We supply attachments to builders of small underwater drones, who clamp them under their own vehicles and sell the set to inspection and recovery crews. Those crews can see a lost tool, a sample or a line on the seabed but cannot bring it up. We need an electric claw arm: two jaws on a slim arm that open and shut on command. The pilot aims by moving the drone, so the arm need only grip and let go. It must hold what it has if power fails, and it works in sea water with little care between dives.

The drone's clamp, battery, command signal and connector already exist. The connector is an 8-pin waterproof plug with a screw collar, and the command is a pulse width. The jaws must stand well ahead of the clamp, in view of the camera. Processes and suppliers are open.

| Item | Target or limit |
|---|---|
| Yearly volume | 800 |
| Depth, protection | 175 m of sea water (17.6 bar), IP68 |
| Grip | 59 N at each jaw tip |
| Opening between tips | at least 50 mm |
| Load held | 3 kg, weighed in water |
| Full travel, at 9 V and full depth | 5 s at most |
| Power lost | grip holds |
| Supply | 9 to 12.6 V, 14 W at most at 12 V |
| Drone's clamp | 36 mm round, 100 mm long |
| Both tips ahead of clamp | at least 220 mm |
| Length without cable | 700 mm at most |
| Mass in air | 1.0 kg at most |
| Storage | up to 60 °C |
| Works cost | aim for €350 |

The designer's answer:

**From 59 N at the tips back to the motor**

I start at the jaws. If the tips press 108 mm ahead of their pivots, each jaw needs 59 × 108 = 6.4 N m, or 12.7 N m for the pair. The arm has to be slim, so a gear motor of about 28 mm is what fits, and that gives 0.6 N m. Gearing it straight to the jaw shafts would take another 21:1 before losses, in a wet head only 24 mm thick. A rod that pulls on short levers moves the reduction back into the dry part of the arm.

I put the pivots 21.5 mm either side of the axis and let one pin on the rod drive both jaw heels. With the jaws shut, the worst position, the rod needs 2 × 59 × 108 / 22 = 579 N. Friction in seals, guide and pivots brings that to an estimated 645 N. With the pivots at 16 mm it would be 645 × 21.5 / 16 = 867 N, more than the drive below gives even at its current limit, with a thread friction of 0.15.

A ball screw of 2 mm lead would give about 1,700 N from the same torque, but the grip would drive it back when power fails, so it needs a brake. A Tr8 × 2 trapezoidal screw wastes torque but can hold by itself. With greased threads at a friction of 0.15, 0.6 N m gives 600 / (3.5 × 0.25) = 686 N, or 63 N at the tips. The lead angle is 5.2°, so the thread locks as long as its friction stays above about 0.09.

The bridge limits the motor to 1.15 A, which is 0.73 N m. If the thread runs as slick as 0.10, that becomes 1,060 N on the rod, and I size the metal for it. Two 708A angular contact bearings, back to back, carry 1.4 kN either way. The jaw coupling is rated 1.2 N m.

**One pin, two crossing slots**

The rod travels 6.6 mm while each jaw swings 16°, so the drive pin cannot stay at a fixed distance from the pivots. Two links would absorb this but add two more pins. A bare pin in a slot would bear on a line and wear through the anodising. I put an acetal slide block, 9 × 7.9 × 3.9 mm, in a slot in each heel. It slides 1.9 mm and carries 293 N on 6.5 × 3.6 mm of flank, 12.5 MPa. The heels are half the jaw's 8 mm thickness, so they lap on the one pin, and each keeps the other's block in.

The jaws are 6061-T6, milled from plate and hard anodised, with teeth 3 mm apart. A die-cast jaw would need tooling paid back over 800 arms a year and would still need its slot and bores machined. The cost aim therefore settles milling for the head and turning for the housing. It also has one pin design serve three places and one block serve both jaws.

**Dry inside at 175 m**

An oil-filled housing would take the pressure off the walls but would need a compensator and careful filling. The pressure is modest at this diameter. On a 36 mm tube with a 1.6 mm wall the hoop stress is 1.76 × 18 / 1.6 = 20 MPa, and 35 MPa where the seal land thins it to 0.9 mm. On the 8 mm rod the sea pushes with 88 N, which helps the jaws shut. I keep the housing dry.

The clamp wants a plain 36 mm cylinder, and the camera wants the jaws far ahead. So the front tube is 229 mm long and holds the rod, the nut and the front of the screw. Motor and board sit behind it in a second tube, 220 mm long and 35 mm across, beside the cable, and no wire passes the screw. One 455 mm tube would need no joint in the middle, but the bearing seat would lie more than 200 mm down its bore. A turned joiner between two tubes carries that seat in the open, at the price of two more sealed joints.

Both tubes are sawn from drawn stock and threaded inside at each end, M33.5 × 0.75 and M32.5 × 0.75, so no screw heads stand in the clamp's way. Every tube end has two 1.5 mm O-rings at 20 % squeeze. The rod has two O-rings and a wiper.

Only the first 51 mm of the rod string, up to its stud, is 316 stainless, because only that part meets seals and sea. Behind it runs 146 mm of aluminium tube, 17 g where an 8 mm steel bar would weigh 59 g. An acetal guide round the nut carrier takes the screw's torque.

**Closing it without twisting the cable**

The rear cap takes about nine turns to screw home. With the cable potted in the cap, those turns would go into the leads. I pot the cable in a separate penetrator, screwed to the tray that holds the board, and the cap turns on its 8 mm neck. Its two O-rings are the rod's size. The tray is acetal, pressed on the motor, and carries the 88 N that the sea puts on the neck.

Inside, the cable has three cores: plus, ground and command. The board reads the pulse width, and the motor current tells it about a grip or an end of travel, so there are no limit switches or encoder. That also serves cost.

Assembly runs outward from the joiner: bearings and screw, circlip, gear motor, nut, guide and rod, then tray, cable and board. The drive can run on the bench at this stage. The tubes and cap go on next, then gland and yoke over the rod, then clevis, jaws, three pins and their clips. The plug is wired last. For service, the housing joints need a strap wrench on the tubes and a split collet on the cap, since I leave their outsides plain.

**Against the brief**

- Depth and IP68: wall stress is low, and the front tube buckles only near 69,000 / 3.64 × (1.6 / 17.2)³ = 15 MPa, against 1.76; sealing is to be tested, and so is the bought plug at 17.6 bar.
- Grip: 63 N by calculation with thread friction at 0.15; to be tested. At 0.20 the rated torque gives only 52 N and I depend on the current limit, which gives 63 N, so the MoS2 grease is part of the design.
- Opening: met, 60 mm against 50.
- 3 kg: needs a friction of 29.4 / 118 = 0.25 at the teeth; to be tested.
- Travel: 3.3 turns take 2.5 s at 80 rpm. At 9 V and full depth I estimate 3.8 s; to be tested.
- Power lost: the thread locks above a friction of 0.09, too near the 0.10 it may run at to count as shown; to be tested with fresh grease, and if it creeps the motor needs a brake.
- Supply: 12 × 1.15 = 13.8 W, plus about 0.1 W for the controller, so 13.9 W against 14 W by calculation. The current limit's tolerance could use up that margin and is to be tested, as is the range down to 9 V. Before release the limit must be set so that its upper end is at most 1.15 A.
- Clamp: met, on the front tube, 36 mm round with 189 mm between its threads against 100.
- Tips ahead of clamp: met, about 254 mm when shut against 220, with the clamp just ahead of the tube's rear thread.
- Length: met, 622 mm against 700.
- Mass: met. I specify 776 g, but my piece-by-piece estimate is about 880 g, 13 % over that; both are under 1.0 kg. The specified figure must be corrected.
- Storage: at 60 °C the tray keeps about 0.09 mm of its 0.2 mm press; creep is to be tested.
- 800 a year: no process needs dies, but capacity isn't shown; machining hours per arm have to be worked out.
- Cost: not costed; quotes for pieces and assembly are still to be got. Stock-cut pieces, repeated parts, a brushed motor and the absence of position sensors serve it.

Some weak spots stay open. There is no sacrificial anode, so stainless pins in aluminium rely on anodised holes and barrier paste. That they last with little care between dives isn't shown; a sea-water soak must settle whether the yoke gets an anode. The wall ahead of the slot in each heel is thin, and I estimate 115 MPa in the slot's corners at rated grip, and about 230 MPa with 1,060 N from the screw and the sea's 88 N together on the rod, against a yield of some 275 MPa. Fatigue isn't in these figures and must be worked out before release; if it governs, the wall gets thicker.

design.py (build123d, millimetres) builds the pieces and their assembly, and ends with product, the parts list, where each made piece names the folder of its shop programs. Its other words: bodies: what moves as one, the first standing still; joins: how the copies of a body hold; joints: a tree, each at 0 in the pose drawn; stops: copies that meet at the end of a range; loops: pins that close a linkage; couples: gears, screws, belts and cables; cables: drawn only; order: each copy with the way it comes from, and how far; show: about six seconds of the product at work; stands: false if it is held, hung or bolted down; mounted: what a wall, door or bench holds; part_of: the larger machine; in_place: wound, tied or threaded where it sits; yearly: how many are made in a year; spec: the ratings, loads, sizes and flows of such a product; lead: screwed in along its way; drives: what moves each axis; tools: tool points with their payload. Part 1 of 2:

FILE: design.py
"""Electric claw arm for an underwater drone.

A gear motor in the rear tube turns a trapezoidal screw in the joiner. Its nut slides a rod through the
sealed front tube, and the rod's pin swings two jaws in the yoke by a slide block each: forward opens, back shuts.
Board and cable are fast to the motor; the rear tube and its cap screw on over them, and twist no lead.
x runs toward the cable, from 0 at the jaw pivots. Turned pieces are built along their own z.
"""

import math

from build123d import *


BREAK = 0.3  # small edges
LEAD_IN = 0.5  # mouths of bores and ends of spigots
TAP_PITCH = {2.5: 0.45, 3: 0.5, 4: 0.7, 6: 1}  # ISO metric coarse
CLEARANCE = {2: 2.4, 2.5: 2.9, 3: 3.4, 4: 4.5}  # ISO 273 medium

# ---- Tubes and their joints
FRONT_D, FRONT_LENGTH = 36, 229
REAR_D, REAR_LENGTH = 35, 220
FLARE_LENGTH = 3.5  # the rear tube swells to the cap's diameter at its end
TUBE_WALL = 1.6
HOUSING_PITCH = 0.75  # M33.5 x 0.75 in the front tube, M32.5 x 0.75 in the rear tube
MALE_ALLOWANCE, FEMALE_ALLOWANCE = 0.08, 0.04  # cut so much under and over size; anodising takes 0.06 of it, and 0.06 of play is left
THREAD_UNDER, LAND_UNDER = 2.5, 1.8  # thread and seal land are so much under the tube's diameter: the crests pass the land with 0.4 a side
LAND_DEPTH, TUBE_THREAD_DEPTH = 10.5, 20
MOUTH_LENGTH, MOUTH_FLARE, TUBE_EDGE = 1.5, 0.9, 0.1  # 17 degree lead-in that opens 0.3 wider than the fitted O-rings
SPIGOT_LENGTH, SPIGOT_LAND, SPIGOT_PLAY = 18, 9, 0.1
RELIEF_WIDTH, RELIEF_DEPTH = 2, 0.75  # thread run-out
RING_CORD, RING_STRETCH = 1.5, 0.3  # housing O-rings
RING_GROOVES, RING_WIDTH, RING_ROOM = (2, 5.5), 2, 1.2  # from the shoulder; 20 % squeeze
AXIS_Z = FRONT_D / 2

# ---- Jaws: corners as (x, y, radius) from the pivot
JAW_THICK = 8
PIVOT_Y, DRIVE_X = 21.5, -8
FAR_OUTLINE = [(10.5, 2, 7), (-25, 24.5, 90), (-61, 36, 90), (-87, 31, 0.5), (-86, 27, 2.5), (-103, 21, 9), (-110, 2.5, 1),
               (-78, 14.5, 35), (-52, 5, 120), (-23.5, -10, 1), (-20, -9.5, 2.5), (-13.5, -13.5, 2.5), (-16.5, -26.5, 3), (-3, -32, 3)]
FAR_WINDOWS = [[(-7.5, 8, 2.5), (-24, 18, 100), (-42, 27, 4), (-44, 6.5, 3), (-20, -7, 2.5)],
               [(-44.5, 28, 4), (-65, 31, 80), (-82.5, 29, 3), (-73.5, 16.5, 4), (-62, 14, 50), (-46.5, 8.5, 2.5)],
               [(-82.5, 24, 2.5), (-100.5, 18.5, 8), (-104.5, 8.5, 2.5), (-90, 13, 40), (-75.5, 15, 2.5)]]
NEAR_OUTLINE = [(10.5, -2, 7), (-21, -23.5, 75), (-63, -34, 85), (-105.5, -16.5, 4), (-114, 3.5, 1),
                (-75, -13.5, 58), (-13, 17, 2.5), (-16.5, 26.5, 3), (-3, 32, 3)]
NEAR_WINDOWS = [[(-6, -5.5, 2.5), (-23, -15.5, 100), (-39.5, -22, 3.5), (-42.5, -2.5, 3), (-19.5, 9.5, 3.5)],
                [(-42.5, -23.5, 3), (-61, -25.5, 120), (-80, -23.5, 3), (-72, -11.5, 4), (-62, -9.5, 50), (-46, -4, 3)],
                [(-83, -22, 3), (-103, -14, 4), (-105.5, -5.5, 2.5), (-91, -10.5, 50), (-77.5, -12.5, 2.5)]]
FAR_TEETH, NEAR_TEETH = ((-86, 11), 8), ((-23, 12), 24)  # the first gullet, and how many there are from it toward the tip
TOOTH_PITCH, GULLET_D, GULLET_DEPTH = 3, 2, 0.7
LAP_RADIUS, LAP_PLAY = 13.5, 0.2  # the heels are halved round the drive pin
HEEL_THICK = (JAW_THICK - LAP_PLAY) / 2
JAW_SHUT, JAW_OPEN = 11.75, 4.2  # degrees until the tips meet, and until they stand 60 apart

# ---- Heel slots, which point at the pivots, and their acetal slide blocks: 12 MPa on the flank and 16 in the bore at the rated grip
BLOCK_LENGTH, BLOCK_WIDTH, BLOCK_RADIUS = 9, 8, 1.25
BLOCK_PLAY, BLOCK_END_ROOM = 0.1, 0.35
HEEL_SLANT = math.degrees(math.atan2(-DRIVE_X, PIVOT_Y))  # the two slots always cross, so each heel keeps the other's block in
LEVER_SHUT, LEVER, LEVER_OPEN = (PIVOT_Y / math.cos(math.radians(HEEL_SLANT + turn)) for turn in (-JAW_SHUT, 0, JAW_OPEN))  # from pivot to drive pin
HEEL_SLOT_LENGTH = BLOCK_LENGTH + LEVER_OPEN - LEVER_SHUT + 2 * BLOCK_END_ROOM
SHUT_STROKE = -DRIVE_X - PIVOT_Y * math.tan(math.radians(HEEL_SLANT - JAW_SHUT))
OPEN_STROKE = DRIVE_X + PIVOT_Y * math.tan(math.radians(HEEL_SLANT + JAW_OPEN))

# ---- Pins and bushes
PIN_D, PIN_PLAY = 5, 0.07  # room for the anodising in its holes, and for wet acetal to swell 0.02
PIN_HEAD_D, PIN_HEAD_HEIGHT = 9, 1.5
CLIP_GROOVE, CLIP_D, CLIP_THICK = 4, 9, 0.7  # DIN 6799
PIN_END_PLAY, PIN_TAIL, CLIP_SLOT = 0.3, 1.5, 0.8
JAW_BUSH = dict(bore=PIN_D, outer=7, length=5, flange=11)
BUSH_FLANGE = 1

# ---- Yoke
YOKE_FRONT, YOKE_BACK = -6, 37
YOKE_HEIGHT, YOKE_FLARE = 24, 17.5  # over the flats; half angle of the flanks
EAR_RADIUS, CREASE_RADIUS, EDGE_BLEND = 6.5, 5, 1.5
CREASE_Y = math.sqrt((FRONT_D / 2 + CREASE_RADIUS) ** 2 - (YOKE_HEIGHT / 2 + CREASE_RADIUS) ** 2)  # where the flats begin
CLEVIS_SLOT, SLOT_END, CLEVIS_SLOT_RADIUS = 11, 21.5, 2.3
JAW_SLOT, JAW_SLOT_RADIUS = JAW_THICK + 2 * BUSH_FLANGE + 0.3, 0.76
ROD_HOLE = 10
YOKE_SCREW_CIRCLE, YOKE_SCREW_LENGTH, YOKE_SCREW_GRIP, YOKE_COUNTERBORE = 25, 16, 10, 6  # four M3

# ---- Clevis and rod
CLEVIS_WIDTH, CLEVIS_BACK = CLEVIS_SLOT - 0.4, 23  # back from the drive pin
CLEVIS_BEVEL_LENGTH, CLEVIS_BEVEL = 1.5, 0.5  # its back corners clear the round corners of the yoke's slot when the jaws press
FORK_GAP, FORK_DEPTH = JAW_THICK + 0.4, 12.5
CLEVIS_SOCKET, CLEVIS_WEB, CLEVIS_COUNTERBORE, CLEVIS_SCREW_LENGTH = 3.5, 3, 7.5, 10  # one M4
ROD_D, ROD_PLAY = 8, 0.03  # f8, ground
CLEVIS_SOCKET_D = ROD_D + 0.05  # H7 once it is hard anodised
ROD_BEVEL_LENGTH, ROD_BEVEL = 1.5, 0.5  # eases it through the seals
ROD_TAP_DEPTH, ROD_DRILL_DEPTH = 8.5, 11
STUD_D, STUD_LENGTH, STUD_RELIEF_D, STUD_RELIEF = 6, 10, 4.6, 1.6  # M6 on rod and nut carrier
EXTENSION_D, EXTENSION_BORE, EXTENSION_TAP_DEPTH = 9, 5, 12
EXTENSION_FLATS, EXTENSION_FLAT_Z, EXTENSION_FLAT_LENGTH = 8, 15, 10  # for a spanner
STOP_D, STOP_FLATS, STOP_THICK = 14, 12, 5  # the rod's collar, which takes a spanner and meets the bush's flange when open

# ---- Gland
NOSE_D, NOSE_LENGTH, PILOT_PLAY, NOSE_END_PLAY = 18, 4, 0.1, 0.2  # its pilot in the yoke
GLAND_BORE = 8.2
WIPER_D, WIPER_WIDTH, WIPER_LIP = 14, 3.5, 1.5
ROD_RING_CORD, ROD_GROOVES, ROD_GROOVE_D, ROD_GROOVE_WIDTH = 2, (0.8, 4.8), 11.4, 2.65  # 14 % squeeze
ROD_BUSH = dict(bore=ROD_D, outer=10, length=10, flange=15)  # longer than the stroke, so the rod's collar keeps it in
BUSH_SEAT = ROD_BUSH["length"] - BUSH_FLANGE + 0.3
GLAND_TAP_DEPTH, GLAND_DRILL_DEPTH = 7.5, 10

# ---- Joiner and bearings
COLLAR_LENGTH, COLLAR_TAPER = 6, 2
BEARING_BORE, BEARING_D, BEARING_WIDTH, BEARING_INNER = 8, 22, 7, 12.5  # 708A, 30 degree contact; the pair bears 1.4 kN either way
BEARING_DEPTH = 4  # the first bearing lies so far inside the joiner
CIRCLIP_GROOVE_D, CIRCLIP_GROOVE, CIRCLIP_THICK = 23, 1.1, 1  # DIN 472
CIRCLIP_WIDTH, CIRCLIP_LUG, CIRCLIP_GAP, CIRCLIP_HOLE = 2.5, 4.2, 5.1, 2
JOINER_BORE, STUB_BORE, JOINER_HOLLOW_D, JOINER_WEB = 19.5, 17, 27, 3
STUB_D, STUB_LENGTH = 24, 10
STUB_SCREWS, STUB_SCREW_Z, STUB_SCREW_LENGTH = 4, 5.5, 6  # countersunk M3; one hole also leads to the motor's set screw
GUIDE_SCREW_CIRCLE, GUIDE_SCREW_LENGTH, GUIDE_TAP_DEPTH, GUIDE_DRILL_DEPTH = 27, 10, 6.5, 8.5  # two M2.5

# ---- Lead screw, nut, carrier and guide
SCREW_D, SCREW_ROOT, LEAD, FLANK_ANGLE = 8, 5.5, 2, 30  # Tr8 x 2
SCREW_TIP, SCREW_RELIEF, SCREW_NECK_D = 31, 4, 5.4  # tip from the bearing
THRUST_COLLAR_D, THRUST_COLLAR = 11.5, 3
JOURNAL_D = BEARING_BORE + 0.005  # k5, ground
LOCK_RELIEF_D, LOCK_THREAD, LOCK_PITCH = 6.6, 10.5, 1  # M8 x 1
LOCKNUT_FLATS, LOCKNUT_HEX, LOCKNUT_HEIGHT = 13, 6.8, 9.2  # ISO 10511, with a nylon insert
SHAFT_D, SHAFT_FLAT, SHAFT_PLAY = 6, 5.5, 0.02  # motor shaft and the screw's tail
SCREW_TAIL, SCREW_FLAT_LENGTH = 32, 7  # tail from the thrust collar
NUT_LENGTH, NUT_BARREL, NUT_BORE, NUT_ROOT, NUT_BACKLASH = 15, 10.2, 6, 8.5, 0.1
NUT_FLANGE_D, NUT_FLANGE, NUT_FLATS, NUT_NOSE, NUT_HOLE_CIRCLE, NUT_HOLE = 22, 3.5, 10.5, 10, 16, 3.5
NUT_AHEAD = 17  # the flange's face from the bearing
NUT_SCREW_LENGTH, CARRIER_TAP_DEPTH, CARRIER_DRILL_DEPTH = 10, 7.5, 10  # two M3
KEY_LENGTH, KEY_WIDTH, KEY_RADIUS, KEY_PLAY = NUT_FLANGE_D + 1, 14, 4.5, 0.2  # the guide's way; only the carrier's head touches it
CARRIER_HEAD, CARRIER_LENGTH, CARRIER_NECK_D = 16, 26, 12
CARRIER_SEAT_D, CARRIER_SEAT, CARRIER_BORE, CARRIER_BORE_DEPTH = 10.3, 10.5, 8.5, 20
GUIDE_D, GUIDE_FLATS, GUIDE_LENGTH = 28, 21, 23
GUIDE_FLANGE_D, GUIDE_FLANGE, GUIDE_PILOT, GUIDE_PILOT_PLAY = 32.3, 4.5, 2, 0.1

# ---- Coupling, motor and its carrier
HUB_D, HUB_LENGTH, COUPLING_LENGTH, SPIDER_THICK, SPIDER_CORE, SPIDER_ARM = 14, 7, 22, 6, 7, 3
SET_SCREW_LENGTH = 4  # M3
GEARBOX_D, GEARBOX_LENGTH, CAN_D, CAN_LENGTH = 28, 33, 27.7, 38
MOTOR_BOSS_D, MOTOR_BOSS, MOTOR_SHAFT, MOTOR_FLAT_LENGTH = 16, 2, 16, 12
MOTOR_HOLE_CIRCLE, MOTOR_HOLE_DEPTH, MOTOR_SCREW_LENGTH = 22, 5, 8  # four M3
END_BOSS_D, END_BOSS, GEARBOX_EDGE, FLUX_RING_D = 0.32 * CAN_D, 2, 0.4, CAN_D + 0.16
TERMINAL_Y, TERMINAL_LENGTH, TERMINAL_WIDTH, TERMINAL_THICK = 0.33 * CAN_D, 6, 0.09 * CAN_D, 0.5
MOTOR_RPM, MOTOR_TORQUE, MOTOR_AMPS = 80, 0.6, 0.95  # rpm without load; rated N m and amperes
LIMIT_AMPS = 1.15  # the bridge's current limit
MOTOR_PEAK = round(MOTOR_TORQUE * LIMIT_AMPS / MOTOR_AMPS, 2)
CUP_D, CUP_DEPTH, CUP_FLOOR, HEAD_ROOM_D = 31, 14, 4, 6.35  # room for the motor screws' heads
SUNK_HEAD_D, SUNK_HEAD_BELOW = 6.72, 0.8  # ISO 10642 M3

# ---- Tray and board, which sit on the motor's end
TRAY_D, TRAY_BED, TRAY_END_WALL = 27, -1, 5  # bed from the axis
TRAY_CUP_D, TRAY_CUP_DEPTH, TRAY_CUP_FLOOR, TRAY_CUP_GRIP = 31, 14, 3, 0.2  # pressed on the motor's flux ring, and still tight at 70 C
TRAY_THROAT_D, TRAY_THROAT = 21, 8  # room for the motor's terminals
TRAY_WINDOW, TRAY_WINDOW_RADIUS, TRAY_BRIDGE = 18, 6.5, 7  # two rails are left, with a bridge under each board screw
TRAY_SCREW_CIRCLE, TAPPING_PILOT, TAPPING_DEPTH = 19, 1.8, 6.5  # 2.2 mm tapping screws
BOARD_LENGTH, BOARD_WIDTH, BOARD_THICK, BOARD_RADIUS, BOARD_MIDDLE = 60, 25, 1.6, 1.5, 52  # middle from the motor's end
BOARD_HOLES, BOARD_HOLE = [(-26.5, -6.5), (26.5, 6.5)], 2.4
SOCKET_PITCH, SOCKET_PIN_HOLE, SOCKET_X, SOCKET_Y = 2.5, 1, 20.5, 2.5  # JST XH, side entry
SOCKET_MOUTH, SOCKET_DEPTH, SOCKET_HEIGHT, SOCKET_SIDE, SOCKET_WALL, SOCKET_PIN = 9.2, 7, 6.1, 2.45, 0.8, 0.64
HOUSING_LENGTH, HOUSING_GRIP, CORE_D = 7.8, 0.06, 1.3

# ---- Rear cap, cable and plug
CAP_D, CAP_RIM, CAP_CROWN, CAP_EDGE = 36, 7, 10, 2
BOSS_ROOT_D, BOSS_TIP_D, BOSS_BLEND, BOSS_EDGE, CAP_LENGTH = 20, 8.5, 6, 2, 17
CAP_HOLLOW_D, CAP_HOLLOW_END, CAP_BORE_END, CAP_GROOVES = 28, 1, 13, (3, 7)  # from the shoulder; bore, grooves and O-rings as in the gland
CABLE_D = 4
CABLE_HOLE, CAP_CABLE_HOLE = 4.2, 6.2  # in the plug; in the cap, round the sleeve
PLUG_AT, PLUG_TURN = (436, -104.5), 12
BACK_NUT_D, BACK_NUT_LENGTH = 14, 12.5
PLUG_NECK_D, PLUG_COLLAR_D, PLUG_COLLAR_AT, PLUG_COLLAR_LENGTH, PLUG_LENGTH = 10, 17.5, 19.5, 13, 35
PLUG_FLUTES, PLUG_FLUTE_RADIUS, PLUG_FLUTE_DEPTH = 6, 10, 0.9
PLUG_LIP_D, PLUG_SHOULDER_D, PLUG_NOSE_D, PLUG_THREAD_D, PLUG_RING_CORD = 9, 13, 11, 14, 1
CONTACTS, CONTACT_CIRCLE, CONTACT_D, CONTACT_LENGTH = 8, 5.5, 1, 4

# ---- Penetrator, which holds the potted cable still while the cap turns on its neck; z from the cap's shoulder
PENETRATOR_D, PENETRATOR_FRONT, PENETRATOR_NECK = 13, -15, 12  # its neck has the rod's diameter: the sea pushes it on the tray with 88 N
FLANGE_D, FLANGE_Z, FLANGE_THICK = 24, PENETRATOR_FRONT + TRAY_END_WALL, 2
POT_D, POT_END, JACKET_Z = 9, -1.5, -8  # 14 mm of the jacket lie in the epoxy; ahead of it the cores are bared and tinned solid, to block water
POT_KEY_D, POT_KEY_WIDTH = 11, 2  # a groove that holds the epoxy against the sea
SLEEVE_D, SLEEVE_HOLE, SLEEVE_LENGTH = 6, 5.7, 11  # the neck squeezes the sleeve's wall 15 %, and the sleeve lines the cap's hole
FERRULE_D, FERRULE_Z, FERRULE_LENGTH = 7, -6.5, 4  # crimped on the jacket and wider than the neck's hole, it takes a pull on the cable

# ---- Stations along the arm
COLLAR_X = YOKE_BACK + FRONT_LENGTH
REAR_X = COLLAR_X + COLLAR_LENGTH
CAP_X = REAR_X + REAR_LENGTH
GUIDE_X = COLLAR_X - SPIGOT_LENGTH
BEARING_X = GUIDE_X + BEARING_DEPTH
CARRIER_X = BEARING_X - NUT_AHEAD
STOP_X = YOKE_BACK + SPIGOT_LENGTH + BUSH_FLANGE + OPEN_STROKE
EXTENSION_X = STOP_X + STOP_THICK
EXTENSION_LENGTH = CARRIER_X - CARRIER_LENGTH - EXTENSION_X
ROD_X = DRIVE_X + CLEVIS_BACK - CLEVIS_SOCKET
ROD_LENGTH = STOP_X - ROD_X
ROD_STUD_Z = ROD_LENGTH + STOP_THICK
COUPLING_X = BEARING_X + SCREW_TAIL - HUB_LENGTH
CUP_X = REAR_X + SPIGOT_LENGTH
MOTOR_X = CUP_X + CUP_DEPTH + CUP_FLOOR
TRAY_X = MOTOR_X + GEARBOX_LENGTH + CAN_LENGTH
TERMINAL_X = TRAY_X + TERMINAL_LENGTH
TRAY_LENGTH = CAP_X + FLANGE_Z - TRAY_X
BOARD_X, BOARD_Z = TRAY_X + BOARD_MIDDLE, AXIS_Z + TRAY_BED
UP = (Align.CENTER, Align.CENTER, Align.MIN)
DOWN = (Align.CENTER, Align.CENTER, Align.MAX)


# ---------------------------------------------------------------- Sketches

def half_section(corners):
    """Half of a turned section, from its corners as (diameter, z)."""
    with BuildSketch(Plane.XZ) as section:
        Polygon(*[(d / 2, z) for d, z in corners], align=None)
    return section.sketch


def rounded_outline(corners):
    """A flat outline from its corners as (x, y, radius)."""
    with BuildSketch() as outline:
        with BuildLine():
            Polyline([corner[:2] for corner in corners], close=True)
        make_face()
        for x, y, radius in sorted(corners, key=lambda corner: corner[2]):
            fillet(outline.vertices().sort_by_distance((x, y, 0))[0], radius)
    return outline.sketch


def shifted(corners, z, way=1):
    """Corners moved to z, and turned end for end if way is -1."""
    return [(d, z + way * along) for d, along in corners]


def spigot(tube_d):
    """Seal land and thread of a piece that screws into a tube, from its shoulder to its end."""
    land, thread = tube_d - LAND_UNDER - SPIGOT_PLAY, tube_d - THREAD_UNDER
    return [(land, 0), (land, SPIGOT_LAND), (thread, SPIGOT_LAND), (thread, SPIGOT_LENGTH - RELIEF_DEPTH), (thread - 2 * RELIEF_DEPTH, SPIGOT_LENGTH)]


def ring_root(tube_d):
    return tube_d - LAND_UNDER - 2 * RING_ROOM


def spigot_grooves(tube_d):
    """Its two O-ring grooves and the thread's run-out, as (root diameter, from, to)."""
    relief = tube_d - THREAD_UNDER - 2 * RELIEF_DEPTH
    return [(ring_root(tube_d), z, z + RING_WIDTH) for z in RING_GROOVES] + [(relief, SPIGOT_LAND, SPIGOT_LAND + RELIEF_WIDTH)]


def band(inner, outer, start, end):
    """The section of a groove or ring."""
    return half_section([(inner, start), (outer, start), (outer, end), (inner, end)])


def tube_mouth(tube_d):
    """Lead-in and seal land inside a tube, from its end."""
    land = tube_d - LAND_UNDER
    return [(land + MOUTH_FLARE, 0), (land, MOUTH_LENGTH), (land, LAND_DEPTH)]


def stud(shoulder):
    """An M6 stud with its run-out, from the shoulder at that z."""
    return shifted([(STUD_RELIEF_D, 0), (STUD_RELIEF_D, STUD_RELIEF), (STUD_D, STUD_RELIEF), (STUD_D, STUD_LENGTH - 0.7), (STUD_RELIEF_D, STUD_LENGTH), (0, STUD_LENGTH)], shoulder)


def thread_turn(inner, outer, inner_width, outer_width):
    """One turn of a right-hand trapezoidal groove whose middle crosses +x at z = 0."""
    with BuildPart() as turn:
        with BuildLine() as path:
            Helix(LEAD, LEAD, (inner + outer) / 4)
        sweep(half_section([(inner, -inner_width / 2), (outer, -outer_width / 2), (outer, outer_width / 2), (inner, inner_width / 2)]), path.wire(), is_frenet=True)
    return turn.part


def groove_width(d):
    """Width of the lead screw's groove at that diameter; half the lead on the pitch line."""
    return LEAD / 2 + (d - SCREW_D + LEAD / 2) * math.tan(math.radians(FLANK_ANGLE / 2))


def gullets(outline, teeth):
    """Centres of the gullets between a jaw's teeth, evenly spaced along its gripping edge."""
    (first, count), edge = teeth, rounded_outline(outline).face().outer_wire()
    start = min((k / 1000 for k in range(1000)), key=lambda at: (edge @ at - first).length)
    way = -1 if (edge % start).X > 0 else 1
    places = [(start + way * k * TOOTH_PITCH / edge.length) % 1 for k in range(count)]
    outward = Vector(0, 0, way * math.copysign(1, outline[-1][1]))
    return [edge @ at + (edge % at).cross(outward) * (GULLET_D / 2 - GULLET_DEPTH) for at in places]


def on_heel(side, lever):
    """A place on a heel's slot, with x pointing away from the pivot; side is 1 for the far jaw and -1 for the near one."""
    return Rot(0, 0, -side * (90 + HEEL_SLANT)) * Pos(lever, 0)


def heel_slot(side):
    with BuildSketch() as slot:
        with Locations(on_heel(side, (LEVER_SHUT + LEVER_OPEN) / 2)):
            RectangleRounded(HEEL_SLOT_LENGTH, BLOCK_WIDTH, BLOCK_RADIUS)
    return slot.sketch


def block_outline():
    with BuildSketch() as outline:
        RectangleRounded(BLOCK_LENGTH, BLOCK_WIDTH - BLOCK_PLAY, BLOCK_RADIUS)
    return outline.sketch


def flank_radius(x):
    """Radius of the yoke's conical flanks."""
    return FRONT_D / 2 + (YOKE_BACK - x) * math.tan(math.radians(YOKE_FLARE))


def yoke_section():
    """Barrel and wings, seen along the tube."""
    with BuildSketch(Plane.YZ) as section:
        Circle(FRONT_D / 2)
        Rectangle(2 * flank_radius(YOKE_FRONT) + 2, YOKE_HEIGHT)
        fillet([v for v in section.vertices() if abs(abs(v.Y) - YOKE_HEIGHT / 2) < 0.01 and abs(v.X) < FRONT_D / 2], CREASE_RADIUS)
    return section.sketch


def ear_outline():
    """The wings from above: their ears are round about the pivots."""
    with BuildSketch() as outline:
        Rectangle(2 * YOKE_BACK, 2 * PIVOT_Y)
        Rectangle(YOKE_BACK, 2 * (PIVOT_Y + EAR_RADIUS), align=(Align.MIN, Align.CENTER))
        with GridLocations(0, 2 * PIVOT_Y, 1, 2):
            Circle(EAR_RADIUS)
    return outline.sketch


def key_section(play=0):
    """The guide's way, and with play the nut carrier's head."""
    with BuildSketch() as section:
        RectangleRounded(KEY_LENGTH - play, KEY_WIDTH - play, KEY_RADIUS - play / 2)
    return section.sketch


# ---------------------------------------------------------------- Claw

def make_jaw(outline, windows, teeth, side):
    with BuildPart() as jaw:
        extrude(rounded_outline(outline), JAW_THICK / 2, both=True)
        for window in windows:
            extrude(rounded_outline(window), JAW_THICK, both=True, mode=Mode.SUBTRACT)
        with Locations(*gullets(outline, teeth)):
            Cylinder(GULLET_D / 2, JAW_THICK, mode=Mode.SUBTRACT)
        with Locations((DRIVE_X, -side * PIVOT_Y, side * (JAW_THICK - LAP_PLAY) / 2)):
            Cylinder(LAP_RADIUS, JAW_THICK, mode=Mode.SUBTRACT)  # room for the other jaw's heel
        extrude(heel_slot(side), JAW_THICK, both=True, mode=Mode.SUBTRACT)
        Hole(JAW_BUSH["outer"] / 2)  # H7
        chamfer([e for e in jaw.edges().filter_by(GeomType.CIRCLE) if abs(e.radius - JAW_BUSH["outer"] / 2) < 0.01 and e.is_closed], BREAK)
    return jaw.part


def make_far_jaw():
    return make_jaw(FAR_OUTLINE, FAR_WINDOWS, FAR_TEETH, 1)


def make_near_jaw():
    return make_jaw(NEAR_OUTLINE, NEAR_WINDOWS, NEAR_TEETH, -1)


def make_slide_block():
    with BuildPart() as block:
        extrude(block_outline(), HEEL_THICK / 2, both=True)
        Hole(PIN_D / 2)  # H7
        chamfer(block.edges().filter_by(Plane.XY), BREAK / 2)
    return block.part


def make_yoke():
    wide = flank_radius(YOKE_FRONT)
    with BuildSketch() as flank:
        Polygon((YOKE_FRONT, 0), (YOKE_BACK, 0), (YOKE_BACK, FRONT_D / 2), (YOKE_FRONT, wide), align=None)
    with BuildPart() as yoke:
        revolve(flank.sketch, Axis.X)
        extrude(ear_outline(), YOKE_HEIGHT / 2, both=True, mode=Mode.INTERSECT)
        fillet([e for flat in yoke.faces().filter_by(Plane.XY) for e in flat.edges() if e.geom_type != GeomType.LINE], EDGE_BLEND)
        with BuildPart():  # barrel
            revolve(flank.sketch, Axis.X)
            extrude(yoke_section(), YOKE_BACK, both=True, mode=Mode.INTERSECT)
            Box(2 * YOKE_BACK, 2 * CREASE_Y, FRONT_D, mode=Mode.INTERSECT)
        for plane, width, radius in ((Plane.XY, CLEVIS_SLOT, CLEVIS_SLOT_RADIUS), (Plane.XZ, JAW_SLOT, JAW_SLOT_RADIUS)):
            with BuildSketch(plane) as slot:
                with Locations((SLOT_END, 0)):
                    RectangleRounded(YOKE_BACK, width, radius, align=(Align.MAX, Align.CENTER))
                Polygon((YOKE_FRONT, -width / 2 - LEAD_IN), (YOKE_FRONT + LEAD_IN, -width / 2), (YOKE_FRONT + LEAD_IN, width / 2), (YOKE_FRONT, width / 2 + LEAD_IN), align=None)
            extrude(amount=wide, both=True, mode=Mode.SUBTRACT)
        with GridLocations(0, 2 * PIVOT_Y, 1, 2):
            Hole(PIN_D / 2)  # H7, both ears in line
        chamfer([e for e in yoke.edges().filter_by(GeomType.CIRCLE) if e.is_closed and abs(abs(e.arc_center.Z) - YOKE_HEIGHT / 2) < 0.01], BREAK)
        with Locations(Plane.YZ.offset(YOKE_BACK)):
            CounterBoreHole(ROD_HOLE / 2, NOSE_D / 2, NOSE_LENGTH + NOSE_END_PLAY)  # takes the gland's nose
        chamfer(yoke.faces().sort_by(Axis.X)[-1].inner_wires()[0].edges(), LEAD_IN)
        with Locations(Plane.ZY.offset(-SLOT_END)):
            with PolarLocations(YOKE_SCREW_CIRCLE / 2, 4):
                CounterBoreHole(CLEARANCE[3] / 2, YOKE_COUNTERBORE / 2, YOKE_BACK - SLOT_END - YOKE_SCREW_GRIP, YOKE_BACK)
    return yoke.part


CLEVIS_SIDE = [(0, CLEVIS_WIDTH / 2), (CLEVIS_BACK - CLEVIS_BEVEL_LENGTH, CLEVIS_WIDTH / 2), (CLEVIS_BACK, CLEVIS_WIDTH / 2 - CLEVIS_BEVEL)]
CLEVIS_BODY = [*[(x, -y) for x, y in CLEVIS_SIDE], *CLEVIS_SIDE[::-1]]


def make_clevis():
    with BuildPart() as clevis:
        with BuildSketch():
            Circle(CLEVIS_WIDTH / 2)
            Polygon(*CLEVIS_BODY, align=None)
            Circle(PIN_D / 2, mode=Mode.SUBTRACT)  # H7
        extrude(amount=YOKE_HEIGHT / 2, both=True)
        chamfer([e for e in clevis.edges().filter_by(GeomType.CIRCLE) if e.is_closed], BREAK)
        with Locations((FORK_DEPTH, 0, 0)):
            Box(CLEVIS_BACK, CLEVIS_SLOT, FORK_GAP, align=(Align.MAX, Align.CENTER, Align.CENTER), mode=Mode.SUBTRACT)
        with Locations(Plane.ZY.offset(-FORK_DEPTH)):
            CounterBoreHole(CLEARANCE[4] / 2, CLEVIS_COUNTERBORE / 2, CLEVIS_BACK - CLEVIS_SOCKET - CLEVIS_WEB - FORK_DEPTH, CLEVIS_BACK)
        with Locations(Plane.YZ.offset(CLEVIS_BACK)):
            CounterSinkHole(CLEVIS_SOCKET_D / 2, CLEVIS_SOCKET_D / 2 + BREAK, CLEVIS_SOCKET, 90)  # socket for the rod
    return clevis.part


PIN_GROOVE_Z = -YOKE_HEIGHT - PIN_END_PLAY
PIN_END_Z = PIN_GROOVE_Z - CLIP_SLOT - PIN_TAIL
PIN_PROFILE = [(PIN_D - PIN_PLAY - 2 * LEAD_IN, PIN_END_Z), (PIN_D - PIN_PLAY, PIN_END_Z + LEAD_IN), (PIN_D - PIN_PLAY, 0), (PIN_HEAD_D, 0),
               (PIN_HEAD_D, PIN_HEAD_HEIGHT - BREAK), (PIN_HEAD_D - 2 * BREAK, PIN_HEAD_HEIGHT)]


def make_pin():
    with BuildPart() as pin:
        revolve(half_section([(0, PIN_END_Z), *PIN_PROFILE, (0, PIN_HEAD_HEIGHT)]), Axis.Z)
        revolve(band(CLIP_GROOVE, PIN_HEAD_D, PIN_GROOVE_Z - CLIP_SLOT, PIN_GROOVE_Z), Axis.Z, mode=Mode.SUBTRACT)
    return pin.part


# ---------------------------------------------------------------- Housing

REAR_FLARE = [(REAR_D, REAR_LENGTH - FLARE_LENGTH), (CAP_D, REAR_LENGTH - FLARE_LENGTH + COLLAR_TAPER), (CAP_D, REAR_LENGTH)]


def make_tube(outside):
    tube_d, length = outside[0][0], outside[-1][1]
    thread, bore = tube_d - THREAD_UNDER, tube_d - 2 * TUBE_WALL
    end = [*tube_mouth(tube_d), (thread, LAND_DEPTH), (thread, TUBE_THREAD_DEPTH), (bore, TUBE_THREAD_DEPTH)]
    with BuildPart() as tube:
        revolve(half_section([(0, 0), *outside, (0, length)]), Axis.Z)
        chamfer([e for face in tube.faces().filter_by(Plane.XY) for e in face.edges()], TUBE_EDGE)
        revolve(half_section([(0, 0), *end, *shifted(end, length, -1)[::-1], (0, length)]), Axis.Z, mode=Mode.SUBTRACT)
    return tube.part


def make_front_tube():
    return make_tube([(FRONT_D, 0), (FRONT_D, FRONT_LENGTH)])


def make_rear_tube():
    return make_tube([(REAR_D, 0), *REAR_FLARE])


GLAND_NOSE = [(NOSE_D - PILOT_PLAY - 2 * LEAD_IN, -NOSE_LENGTH), (NOSE_D - PILOT_PLAY, LEAD_IN - NOSE_LENGTH), (NOSE_D - PILOT_PLAY, 0)]
WIPER_SEAT = [(WIPER_D + 2 * BREAK, -NOSE_LENGTH), (WIPER_D, BREAK - NOSE_LENGTH), (WIPER_D, WIPER_WIDTH - NOSE_LENGTH), (GLAND_BORE, WIPER_WIDTH - NOSE_LENGTH)]
GLAND_BUSH_SEAT = shifted([(ROD_BUSH["outer"] + 2 * BREAK, 0), (ROD_BUSH["outer"], BREAK), (ROD_BUSH["outer"], BUSH_SEAT), (GLAND_BORE, BUSH_SEAT)], SPIGOT_LENGTH, -1)


def make_gland():
    with BuildPart() as gland:
        revolve(half_section([*GLAND_NOSE, *spigot(FRONT_D), *GLAND_BUSH_SEAT, *WIPER_SEAT[::-1]]), Axis.Z)
        for root, start, end in spigot_grooves(FRONT_D):
            revolve(band(root, FRONT_D, start, end), Axis.Z, mode=Mode.SUBTRACT)
        for z in ROD_GROOVES:
            revolve(band(ROD_D, ROD_GROOVE_D, z, z + ROD_GROOVE_WIDTH), Axis.Z, mode=Mode.SUBTRACT)
        with PolarLocations(YOKE_SCREW_CIRCLE / 2, 4):
            Cylinder(3 / 2, GLAND_TAP_DEPTH, align=UP, mode=Mode.SUBTRACT)  # M3
            Cylinder((3 - TAP_PITCH[3]) / 2, GLAND_DRILL_DEPTH, align=UP, mode=Mode.SUBTRACT)
    return gland.part


STUB_Z = COLLAR_LENGTH + SPIGOT_LENGTH
JOINER_END = STUB_Z + STUB_LENGTH
JOINER_COLLAR = [(FRONT_D - 2 * TUBE_EDGE, 0), (FRONT_D, TUBE_EDGE), (FRONT_D, COLLAR_LENGTH - COLLAR_TAPER), (REAR_D, COLLAR_LENGTH)]
JOINER_STUB = [(STUB_D - PILOT_PLAY, STUB_Z), (STUB_D - PILOT_PLAY, JOINER_END - LEAD_IN), (STUB_D - PILOT_PLAY - 2 * LEAD_IN, JOINER_END)]
BEARING_SHOULDER = BEARING_DEPTH + 2 * BEARING_WIDTH - SPIGOT_LENGTH
JOINER_BORES = [(BEARING_D + 2 * BREAK, -SPIGOT_LENGTH), (BEARING_D, BREAK - SPIGOT_LENGTH), (BEARING_D, BEARING_SHOULDER), (JOINER_BORE, BEARING_SHOULDER),
                (JOINER_BORE, STUB_Z - JOINER_WEB), (STUB_BORE, STUB_Z - JOINER_WEB)]
JOINER_HOLLOW = (JOINER_HOLLOW_D, BEARING_SHOULDER + JOINER_WEB, STUB_Z - JOINER_WEB - 1)
CIRCLIP_Z = BEARING_DEPTH - SPIGOT_LENGTH - CIRCLIP_GROOVE
STUB_SCREW_ANGLES = [180 + k * 360 / STUB_SCREWS for k in range(STUB_SCREWS)]


def radial(z, radius):
    """Places round a turned piece, with z pointing outward."""
    return [Rot(0, 0, angle) * Location((radius, 0, z), (0, 90, 0)) for angle in STUB_SCREW_ANGLES]


def make_joiner():
    with BuildPart() as joiner:
        revolve(half_section([*shifted(spigot(FRONT_D), 0, -1)[::-1], *JOINER_COLLAR, *shifted(spigot(REAR_D), COLLAR_LENGTH), *JOINER_STUB,
                              (STUB_BORE, JOINER_END), *JOINER_BORES[::-1]]), Axis.Z)
        for root, start, end in spigot_grooves(FRONT_D):
            revolve(band(root, FRONT_D, -end, -start), Axis.Z, mode=Mode.SUBTRACT)
        for root, start, end in spigot_grooves(REAR_D):
            revolve(band(root, FRONT_D, COLLAR_LENGTH + start, COLLAR_LENGTH + end), Axis.Z, mode=Mode.SUBTRACT)
        revolve(band(JOINER_BORE, CIRCLIP_GROOVE_D, CIRCLIP_Z, CIRCLIP_Z + CIRCLIP_GROOVE), Axis.Z, mode=Mode.SUBTRACT)
        revolve(band(STUB_BORE, *JOINER_HOLLOW), Axis.Z, mode=Mode.SUBTRACT)
        with Locations((0, 0, -SPIGOT_LENGTH)):
            with PolarLocations(GUIDE_SCREW_CIRCLE / 2, 2, 90):
                Cylinder(2.5 / 2, GUIDE_TAP_DEPTH, align=UP, mode=Mode.SUBTRACT)  # M2.5
                Cylinder((2.5 - TAP_PITCH[2.5]) / 2, GUIDE_DRILL_DEPTH, align=UP, mode=Mode.SUBTRACT)
        with Locations(*radial(STUB_Z + STUB_SCREW_Z, STUB_D / 2)):
            Hole(3 / 2, STUB_D / 4)  # M3
    return joiner.part


CAP_HOLLOW = [(CAP_HOLLOW_D + 2 * LEAD_IN, -SPIGOT_LENGTH), (CAP_HOLLOW_D, LEAD_IN - SPIGOT_LENGTH), (CAP_HOLLOW_D, CAP_HOLLOW_END)]
CAP_BORE = [(GLAND_BORE + 2 * LEAD_IN, CAP_HOLLOW_END), (GLAND_BORE, CAP_HOLLOW_END + LEAD_IN), (GLAND_BORE, CAP_BORE_END),
            (CAP_CABLE_HOLE, CAP_BORE_END + 2 * BREAK), (CAP_CABLE_HOLE, CAP_LENGTH)]  # the drill's point leads the sleeve in
CAP_OUTSIDE = [(CAP_D - 2 * BREAK, 0), (CAP_D, BREAK), (CAP_D, CAP_RIM), (BOSS_ROOT_D, CAP_CROWN), (BOSS_TIP_D, CAP_LENGTH)]


def make_rear_cap():
    with BuildPart() as cap:
        revolve(half_section([*shifted(spigot(REAR_D), 0, -1)[::-1], *CAP_OUTSIDE, *CAP_BORE[::-1], *CAP_HOLLOW[::-1]]), Axis.Z)
        for d, radius in ((CAP_D, CAP_EDGE), (BOSS_ROOT_D, BOSS_BLEND), (BOSS_TIP_D, BOSS_EDGE)):
            fillet([e for e in cap.edges().filter_by(GeomType.CIRCLE) if abs(e.radius - d / 2) < 0.01 and e.arc_center.Z > CAP_RIM - 0.01], radius)
        for root, start, end in spigot_grooves(REAR_D):
            revolve(band(root, CAP_D, -end, -start), Axis.Z, mode=Mode.SUBTRACT)
        for z in CAP_GROOVES:
            revolve(band(ROD_D, ROD_GROOVE_D, z, z + ROD_GROOVE_WIDTH), Axis.Z, mode=Mode.SUBTRACT)
    return cap.part


PENETRATOR_PILOT = [(PENETRATOR_D - PILOT_PLAY - 2 * LEAD_IN, PENETRATOR_FRONT), (PENETRATOR_D - PILOT_PLAY, PENETRATOR_FRONT + LEAD_IN), (PENETRATOR_D - PILOT_PLAY, FLANGE_Z)]
PENETRATOR_REAR = [(FLANGE_D, FLANGE_Z), (FLANGE_D, FLANGE_Z + FLANGE_THICK), (PENETRATOR_D, FLANGE_Z + FLANGE_THICK), (PENETRATOR_D, 0), (ROD_D - ROD_PLAY, 0),
                   (ROD_D - ROD_PLAY, PENETRATOR_NECK - ROD_BEVEL_LENGTH), (ROD_D - ROD_PLAY - 2 * ROD_BEVEL, PENETRATOR_NECK)]
POT_WELL = [(POT_D, PENETRATOR_FRONT), (POT_D, POT_END), (SLEEVE_HOLE, POT_END)]
POT_KEY = (POT_KEY_D, FLANGE_Z, FLANGE_Z + POT_KEY_WIDTH)


def make_penetrator():
    with BuildPart() as penetrator:
        revolve(half_section([*PENETRATOR_PILOT, *PENETRATOR_REAR, (SLEEVE_HOLE + BREAK, PENETRATOR_NECK), (SLEEVE_HOLE, PENETRATOR_NECK - BREAK / 2), *POT_WELL[::-1]]), Axis.Z)
        revolve(band(SLEEVE_HOLE, *POT_KEY), Axis.Z, mode=Mode.SUBTRACT)
        with PolarLocations(TRAY_SCREW_CIRCLE / 2, 2, 90):
            Hole(CLEARANCE[2] / 2)
    return penetrator.part


# ---------------------------------------------------------------- Drive

ROD_PROFILE = [(ROD_D - ROD_PLAY - 2 * ROD_BEVEL, 0), (ROD_D - ROD_PLAY, ROD_BEVEL_LENGTH), (ROD_D - ROD_PLAY, ROD_LENGTH)]
ROD_COLLAR = [(STOP_D - 2 * BREAK, ROD_LENGTH), (STOP_D, ROD_LENGTH + BREAK), (STOP_D, ROD_STUD_Z - BREAK), (STOP_D - 2 * BREAK, ROD_STUD_Z)]


def make_push_rod():
    with BuildPart() as rod:
        revolve(half_section([(0, 0), *ROD_PROFILE, *ROD_COLLAR, *stud(ROD_STUD_Z)]), Axis.Z)
        with GridLocations(0, 2 * STOP_FLATS, 1, 2):
            Box(STOP_D, STOP_FLATS, ROD_STUD_Z, align=UP, mode=Mode.SUBTRACT)  # spanner flats
        Cylinder(4 / 2, ROD_TAP_DEPTH, align=UP, mode=Mode.SUBTRACT)  # M4
        Cylinder((4 - TAP_PITCH[4]) / 2, ROD_DRILL_DEPTH, align=UP, mode=Mode.SUBTRACT)
    return rod.part


def make_rod_extension():
    with BuildPart() as extension:
        Cylinder(EXTENSION_D / 2, EXTENSION_LENGTH, align=UP)
        chamfer(extension.edges().filter_by(GeomType.CIRCLE), BREAK / 2)
        Hole(EXTENSION_BORE / 2)
        with Locations((0, 0, EXTENSION_LENGTH), Rot(180, 0, 0)):
            CounterSinkHole(STUD_D / 2, STUD_D / 2 + BREAK, EXTENSION_TAP_DEPTH, 90)  # M6
        with Locations((0, 0, EXTENSION_FLAT_Z)):
            with GridLocations(0, 2 * EXTENSION_FLATS, 1, 2):
                Box(EXTENSION_D, EXTENSION_FLATS, EXTENSION_FLAT_LENGTH, align=UP, mode=Mode.SUBTRACT)  # spanner flats
    return extension.part


def make_nut_carrier():
    with BuildPart() as carrier:
        extrude(key_section(KEY_PLAY), CARRIER_HEAD)
        chamfer(carrier.edges().group_by(Axis.Z)[0], BREAK)
        revolve(half_section([(0, CARRIER_HEAD), (CARRIER_NECK_D, CARRIER_HEAD), (CARRIER_NECK_D, CARRIER_LENGTH - LEAD_IN),
                              (CARRIER_NECK_D - 2 * LEAD_IN, CARRIER_LENGTH), *stud(CARRIER_LENGTH)]), Axis.Z)
        with Locations(Rot(180, 0, 0)):
            CounterSinkHole(CARRIER_SEAT_D / 2, CARRIER_SEAT_D / 2 + BREAK, CARRIER_SEAT, 90)  # takes the nut's barrel
            Hole(CARRIER_BORE / 2, CARRIER_BORE_DEPTH)
        with PolarLocations(NUT_HOLE_CIRCLE / 2, 2):
            Cylinder(3 / 2, CARRIER_TAP_DEPTH, align=UP, mode=Mode.SUBTRACT)  # M3
            Cylinder((3 - TAP_PITCH[3]) / 2, CARRIER_DRILL_DEPTH, align=UP, mode=Mode.SUBTRACT)
    return carrier.part


GUIDE_PILOT_D = BEARING_D - GUIDE_PILOT_PLAY
GUIDE_PROFILE = [(GUIDE_PILOT_D - 2 * LEAD_IN, -GUIDE_PILOT), (GUIDE_PILOT_D, LEAD_IN - GUIDE_PILOT), (GUIDE_PILOT_D, 0), (GUIDE_FLANGE_D, 0), (GUIDE_FLANGE_D, GUIDE_FLANGE),
                 (GUIDE_D, GUIDE_FLANGE), (GUIDE_D, GUIDE_LENGTH - LEAD_IN), (GUIDE_D - 2 * LEAD_IN, GUIDE_LENGTH)]


def make_guide():
    with BuildPart() as guide:
        revolve(half_section([(0, -GUIDE_PILOT), *GUIDE_PROFILE, (0, GUIDE_LENGTH)]), Axis.Z)
        with Locations((0, 0, GUIDE_FLANGE)):
            with GridLocations(0, 2 * GUIDE_FLATS, 1, 2):
                Box(GUIDE_D, GUIDE_FLATS, GUIDE_LENGTH, align=UP, mode=Mode.SUBTRACT)  # room for the screws
        extrude(key_section(), GUIDE_LENGTH, both=True, mode=Mode.SUBTRACT)
        chamfer(guide.faces().sort_by(Axis.Z)[-1].inner_wires()[0].edges(), LEAD_IN)
        with PolarLocations(GUIDE_SCREW_CIRCLE / 2, 2, 90):
            Hole(CLEARANCE[2.5] / 2)
    return guide.part


SCREW_THREAD_END = -THRUST_COLLAR - SCREW_RELIEF
LOCK_START = 2 * BEARING_WIDTH
LOCK_END = LOCK_START + LOCK_THREAD
SCREW_FRONT = [(SCREW_NECK_D, -SCREW_TIP), (SCREW_D, (SCREW_D - SCREW_NECK_D) / 2 - SCREW_TIP), (SCREW_D, SCREW_THREAD_END), (SCREW_NECK_D, SCREW_THREAD_END),
               (SCREW_NECK_D, -THRUST_COLLAR), (THRUST_COLLAR_D, -THRUST_COLLAR)]
SCREW_REAR = [(THRUST_COLLAR_D, 0), (JOURNAL_D, 0), (JOURNAL_D, LOCK_START - STUD_RELIEF), (LOCK_RELIEF_D, LOCK_START - STUD_RELIEF), (LOCK_RELIEF_D, LOCK_START),
              (BEARING_BORE, LOCK_START), (BEARING_BORE, LOCK_END - 0.7), (LOCK_RELIEF_D, LOCK_END), (SHAFT_D - SHAFT_PLAY, LOCK_END),
              (SHAFT_D - SHAFT_PLAY, SCREW_TAIL - LEAD_IN), (SHAFT_D - SHAFT_PLAY - 2 * LEAD_IN, SCREW_TAIL)]


def make_lead_screw():
    groove = thread_turn(SCREW_ROOT, SCREW_D + 0.4, groove_width(SCREW_ROOT), groove_width(SCREW_D + 0.4))
    with BuildPart() as screw:
        revolve(half_section([(0, -SCREW_TIP), *SCREW_FRONT, *SCREW_REAR, (0, SCREW_TAIL)]), Axis.Z)
        for z in range(-SCREW_TIP - 1, SCREW_THREAD_END, LEAD):
            with Locations((0, 0, z)):
                add(groove, mode=Mode.SUBTRACT)
        with Locations((0, SHAFT_FLAT, SCREW_TAIL)):
            Box(SHAFT_D, SHAFT_D, SCREW_FLAT_LENGTH, align=DOWN, mode=Mode.SUBTRACT)  # flat for the set screw
    return screw.part


CUP_LENGTH = CUP_DEPTH + CUP_FLOOR
MOTOR_SEAT_D = MOTOR_BOSS_D + PILOT_PLAY
CUP_BORES = [(STUB_D + 2 * LEAD_IN, 0), (STUB_D, LEAD_IN), (STUB_D, CUP_DEPTH), (MOTOR_SEAT_D, CUP_DEPTH), (MOTOR_SEAT_D, CUP_LENGTH - BREAK), (MOTOR_SEAT_D + 2 * BREAK, CUP_LENGTH)]


def make_motor_carrier():
    with BuildPart() as cup:
        Cylinder(CUP_D / 2, CUP_LENGTH, align=UP)
        chamfer(cup.edges().filter_by(GeomType.CIRCLE), LEAD_IN)
        revolve(half_section([(0, 0), *CUP_BORES, (0, CUP_LENGTH)]), Axis.Z, mode=Mode.SUBTRACT)
        with Locations(Rot(180, 0, 0)):
            with PolarLocations(MOTOR_HOLE_CIRCLE / 2, 4, 45):
                CounterBoreHole(CLEARANCE[3] / 2, HEAD_ROOM_D / 2, CUP_DEPTH)
        with Locations(*radial(STUB_SCREW_Z, CUP_D / 2)):
            CounterSinkHole(CLEARANCE[3] / 2, SUNK_HEAD_D / 2 + SUNK_HEAD_BELOW, CUP_D / 4, 90)
    return cup.part

# ---------------------------------------------------------------- Electrics

TRAY_OUTSIDE = [(TRAY_CUP_D, -TRAY_CUP_DEPTH), (TRAY_CUP_D, TRAY_CUP_FLOOR - LEAD_IN), (TRAY_CUP_D - 2 * LEAD_IN, TRAY_CUP_FLOOR), (TRAY_D, TRAY_CUP_FLOOR),
                (TRAY_D, TRAY_LENGTH - LEAD_IN), (TRAY_D - 2 * LEAD_IN, TRAY_LENGTH)]
TRAY_CUP_BORE = FLUX_RING_D - TRAY_CUP_GRIP
TRAY_CUP = [(TRAY_CUP_BORE + 2 * LEAD_IN, -TRAY_CUP_DEPTH), (TRAY_CUP_BORE, LEAD_IN - TRAY_CUP_DEPTH), (TRAY_CUP_BORE, 0), (TRAY_THROAT_D, 0), (TRAY_THROAT_D, TRAY_THROAT)]
TRAY_SEAT = shifted([(PENETRATOR_D + 2 * BREAK, 0), (PENETRATOR_D, BREAK), (PENETRATOR_D, TRAY_END_WALL + 2)], TRAY_LENGTH, -1)
BED_START, BED_END = TRAY_CUP_FLOOR, TRAY_LENGTH - TRAY_END_WALL
BED = Plane.ZX.offset(TRAY_BED)
BOARD_PILOTS = [(BOARD_MIDDLE + x, y) for x, y in BOARD_HOLES]


def tray_windows():
    """The three windows between the tray's rails, on its bed."""
    ends = [BED_START + 1, *(along + side * TRAY_BRIDGE / 2 for along, across in BOARD_PILOTS for side in (-1, 1)), BED_END - 1]
    with BuildSketch(BED) as windows:
        for start, end in zip(ends[::2], ends[1::2]):
            with Locations(((start + end) / 2, 0)):
                RectangleRounded(end - start, TRAY_WINDOW, TRAY_WINDOW_RADIUS)
    return windows.sketch


def make_tray():
    with BuildPart() as tray:
        revolve(half_section([*TRAY_OUTSIDE, *TRAY_SEAT, (0, TRAY_SEAT[-1][1]), (0, TRAY_THROAT), *TRAY_CUP[::-1]]), Axis.Z)
        with BuildSketch(BED):
            with Locations((BED_START, 0)):
                Rectangle(BED_END - BED_START, TRAY_CUP_D, align=(Align.MIN, Align.CENTER))
        extrude(amount=TRAY_D, mode=Mode.SUBTRACT)
        extrude(tray_windows(), -TRAY_D, mode=Mode.SUBTRACT)
        with Locations(BED):
            with Locations(*BOARD_PILOTS):
                Hole(TAPPING_PILOT / 2, TAPPING_DEPTH)
        with Locations((0, 0, TRAY_LENGTH)):
            with PolarLocations(TRAY_SCREW_CIRCLE / 2, 2, 90):
                Hole(TAPPING_PILOT / 2, TAPPING_DEPTH)
    return tray.part


def socket_pins(count):
    return [(k - (count - 1) / 2) * SOCKET_PITCH for k in range(count)]


SOCKETS = {"supply": (3, 1), "motor": (2, -1)}  # pins, and the end of the board


def make_board():
    with BuildPart() as board:
        with BuildSketch():
            RectangleRounded(BOARD_LENGTH, BOARD_WIDTH, BOARD_RADIUS)
            with Locations(*BOARD_HOLES):
                Circle(BOARD_HOLE / 2, mode=Mode.SUBTRACT)
            with Locations(*[(end * SOCKET_X, y - end * SOCKET_Y) for count, end in SOCKETS.values() for y in socket_pins(count)]):
                Circle(SOCKET_PIN_HOLE / 2, mode=Mode.SUBTRACT)
        extrude(amount=BOARD_THICK)
    return board.part


# ---------------------------------------------------------------- Bought parts

def make_cap_screw(d, length):
    head, key = {2.5: (4.5, 2), 3: (5.5, 2.5), 4: (7, 3)}[d]  # ISO 4762
    with BuildPart() as screw:
        Cylinder(head / 2, d, align=UP)
        chamfer(screw.edges().sort_by(Axis.Z)[-1], d / 10)
        Cylinder(d / 2, length, align=DOWN)
        chamfer(screw.edges().sort_by(Axis.Z)[0], 0.12 * d)
        with BuildSketch(Plane.XY.offset(d)):
            RegularPolygon(key / 2, 6, major_radius=False)
        extrude(amount=-0.55 * d, mode=Mode.SUBTRACT)
    return screw.part


def make_sunk_screw():
    with BuildPart() as screw:
        revolve(half_section([(0, 0), (SUNK_HEAD_D, 0), (3, (3 - SUNK_HEAD_D) / 2), (3, BREAK - STUB_SCREW_LENGTH), (3 - 2 * BREAK, -STUB_SCREW_LENGTH), (0, -STUB_SCREW_LENGTH)]), Axis.Z)
        with BuildSketch():
            RegularPolygon(1, 6, major_radius=False)
        extrude(amount=-1.3, mode=Mode.SUBTRACT)
    return screw.part


def make_set_screw():
    with BuildPart() as screw:
        Cylinder(3 / 2, SET_SCREW_LENGTH, align=DOWN)
        chamfer(screw.edges().sort_by(Axis.Z)[0], 0.36)
        with BuildSketch():
            RegularPolygon(0.75, 6, major_radius=False)
        extrude(amount=-2, mode=Mode.SUBTRACT)
    return screw.part


def make_tapping_screw():
    with BuildPart() as screw:
        Cylinder(2.1, 1.8, align=UP)
        fillet(screw.edges().sort_by(Axis.Z)[-1], 0.8)
        revolve(half_section([(0, 0), (2.2, 0), (2.2, -4.7), (0.4, -6.5), (0, -6.5)]), Axis.Z)
        with Locations((0, 0, 1.8)):
            with PolarLocations(0, 2, angular_range=180):
                Box(2.2, 0.5, 1, align=DOWN, mode=Mode.SUBTRACT)  # cross recess
    return screw.part


def make_locknut():
    face = LOCKNUT_FLATS - 0.8
    with BuildPart() as nut:
        with BuildSketch():
            RegularPolygon(LOCKNUT_FLATS / 2, 6, major_radius=False)
            Circle(BEARING_BORE / 2, mode=Mode.SUBTRACT)
        extrude(amount=LOCKNUT_HEIGHT)
        revolve(half_section([(0, 0), (face, 0), (face + 4, 1), (face + 4, LOCKNUT_HEX - 1), (face, LOCKNUT_HEX), (face, LOCKNUT_HEIGHT - 0.9),
                              (face - 1.8, LOCKNUT_HEIGHT), (0, LOCKNUT_HEIGHT)]), Axis.Z, mode=Mode.INTERSECT)
    return nut.part


def make_e_clip():
    with BuildPart() as clip:
        with BuildSketch():
            Circle(CLIP_D / 2)
            Circle(CLIP_GROOVE / 2, mode=Mode.SUBTRACT)
            Polygon((0, -1.67), (1.4, -1.67), (CLIP_D / 2, -2.8), (CLIP_D / 2, 2.8), (1.4, 1.67), (0, 1.67), align=None, mode=Mode.SUBTRACT)
            with PolarLocations(CLIP_GROOVE / 2, 2, 115, 260):
                Circle(1.3, mode=Mode.SUBTRACT)
        extrude(amount=CLIP_THICK)
    return clip.part


def make_circlip():
    outer = CIRCLIP_GROOVE_D / 2
    reach, across = outer - CIRCLIP_LUG + CIRCLIP_HOLE, CIRCLIP_GAP / 2 + CIRCLIP_HOLE
    turn = math.asin(across / reach)
    with BuildPart() as ring:
        with BuildSketch() as flat:
            Circle(outer + CIRCLIP_WIDTH)
            with Locations((0, -0.2 * CIRCLIP_WIDTH)):
                Circle(outer - 0.8 * CIRCLIP_WIDTH, mode=Mode.SUBTRACT)  # the ring thins toward its lugs
            with Locations(Rot(0, 0, math.degrees(turn))):
                with Locations((-CIRCLIP_GAP / 4, -outer)):
                    Rectangle(2 * CIRCLIP_HOLE + CIRCLIP_GAP / 2, 2 * CIRCLIP_LUG)
            mirror(about=Plane.YZ)
            Circle(outer, mode=Mode.INTERSECT)
            Rectangle(CIRCLIP_GAP, 2 * outer, align=(Align.CENTER, Align.MAX), mode=Mode.SUBTRACT)
            fillet(flat.vertices(), 0.2 * CIRCLIP_WIDTH)
            with Locations(*[(side * across, -reach * math.cos(turn)) for side in (-1, 1)]):
                Circle(CIRCLIP_HOLE / 2, mode=Mode.SUBTRACT)  # for the pliers
        extrude(amount=CIRCLIP_THICK)
    return ring.part


def make_o_ring(bore, cord):
    with BuildPart() as ring:
        Torus((bore + cord) / 2, cord / 2)
    return ring.part


def make_wiper():
    with BuildPart() as wiper:
        revolve(half_section([(ROD_D + 1, 0), (WIPER_D, 0), (WIPER_D, WIPER_WIDTH), (ROD_D + 1.6, WIPER_WIDTH), (ROD_D + 0.8, WIPER_WIDTH + WIPER_LIP),
                              (ROD_D - 0.4, WIPER_WIDTH + WIPER_LIP), (ROD_D + 1, WIPER_WIDTH - 1)]), Axis.Z)
    return wiper.part


def make_flanged_bush(bore, outer, length, flange):
    with BuildPart() as bush:
        with Locations((0, 0, BUSH_FLANGE)):
            Cylinder(outer / 2, length, align=DOWN)
        chamfer(bush.edges().sort_by(Axis.Z)[0], BREAK)
        Cylinder(flange / 2, BUSH_FLANGE, align=UP)
        Hole(bore / 2)
    return bush.part


def make_bearing_inner():
    with BuildPart() as ring:
        revolve(band(BEARING_BORE, BEARING_INNER, 0, BEARING_WIDTH), Axis.Z)
        chamfer(ring.edges().filter_by(GeomType.CIRCLE).group_by(SortBy.RADIUS)[0], BREAK)
    return ring.part


def make_bearing_outer():
    with BuildPart() as ring:
        revolve(band(BEARING_INNER + 0.2, BEARING_D, 0, BEARING_WIDTH), Axis.Z)
        chamfer(ring.edges().filter_by(GeomType.CIRCLE).group_by(SortBy.RADIUS)[-1], BREAK)
        with Locations((0, 0, 0), (0, 0, BEARING_WIDTH)):
            Cylinder(BEARING_D / 2 - 1.5, 2 * BREAK, mode=Mode.SUBTRACT)  # the shields stand back
    return ring.part


def make_drive_nut():
    tooth = lambda d: LEAD - groove_width(d) + NUT_BACKLASH
    groove = thread_turn(NUT_BORE - 0.4, NUT_ROOT, tooth(NUT_BORE - 0.4), tooth(NUT_ROOT))
    with BuildPart() as nut:
        with BuildSketch():
            Circle(NUT_FLANGE_D / 2)
            Rectangle(NUT_FLANGE_D, NUT_FLATS, mode=Mode.INTERSECT)
            with PolarLocations(NUT_HOLE_CIRCLE / 2, 2):
                Circle(NUT_HOLE / 2, mode=Mode.SUBTRACT)
        extrude(amount=NUT_FLANGE)
        with Locations((0, 0, -NUT_NOSE)):
            Cylinder(NUT_BARREL / 2, NUT_LENGTH, align=UP)
        Hole(NUT_BORE / 2)
        for z in range(-NUT_NOSE - LEAD, NUT_LENGTH - NUT_NOSE + LEAD, LEAD):
            with Locations((0, 0, z)):
                add(groove, mode=Mode.SUBTRACT)
    return nut.part


def spider_cross(d):
    with BuildSketch() as cross:
        Circle(SPIDER_CORE / 2)
        with PolarLocations(0, 2, 45, 180):
            Rectangle(d, SPIDER_ARM)
        Circle(d / 2, mode=Mode.INTERSECT)
    return cross.sketch


def make_coupling_hub():
    claw = (COUPLING_LENGTH + SPIDER_THICK) / 2
    with BuildPart() as hub:
        Cylinder(HUB_D / 2, claw, align=UP)
        chamfer(hub.edges().sort_by(Axis.Z)[0], BREAK)
        with BuildSketch(Plane.XY.offset(HUB_LENGTH)):  # two claws are left
            add(spider_cross(HUB_D + 1))
            Polygon((0, 0), (HUB_D, HUB_D), (-HUB_D, HUB_D), align=None)
            mirror(about=Plane.XZ)
        extrude(amount=claw, mode=Mode.SUBTRACT)
        Hole(SHAFT_D / 2, HUB_LENGTH)
        with Locations(Location((HUB_D / 2, 0, HUB_LENGTH / 2), (0, 90, 0))):
            Hole(3 / 2, HUB_D / 2)  # M3
    return hub.part


def make_coupling_spider():
    with BuildPart() as spider:
        extrude(spider_cross(HUB_D), SPIDER_THICK / 2, both=True)
    return spider.part
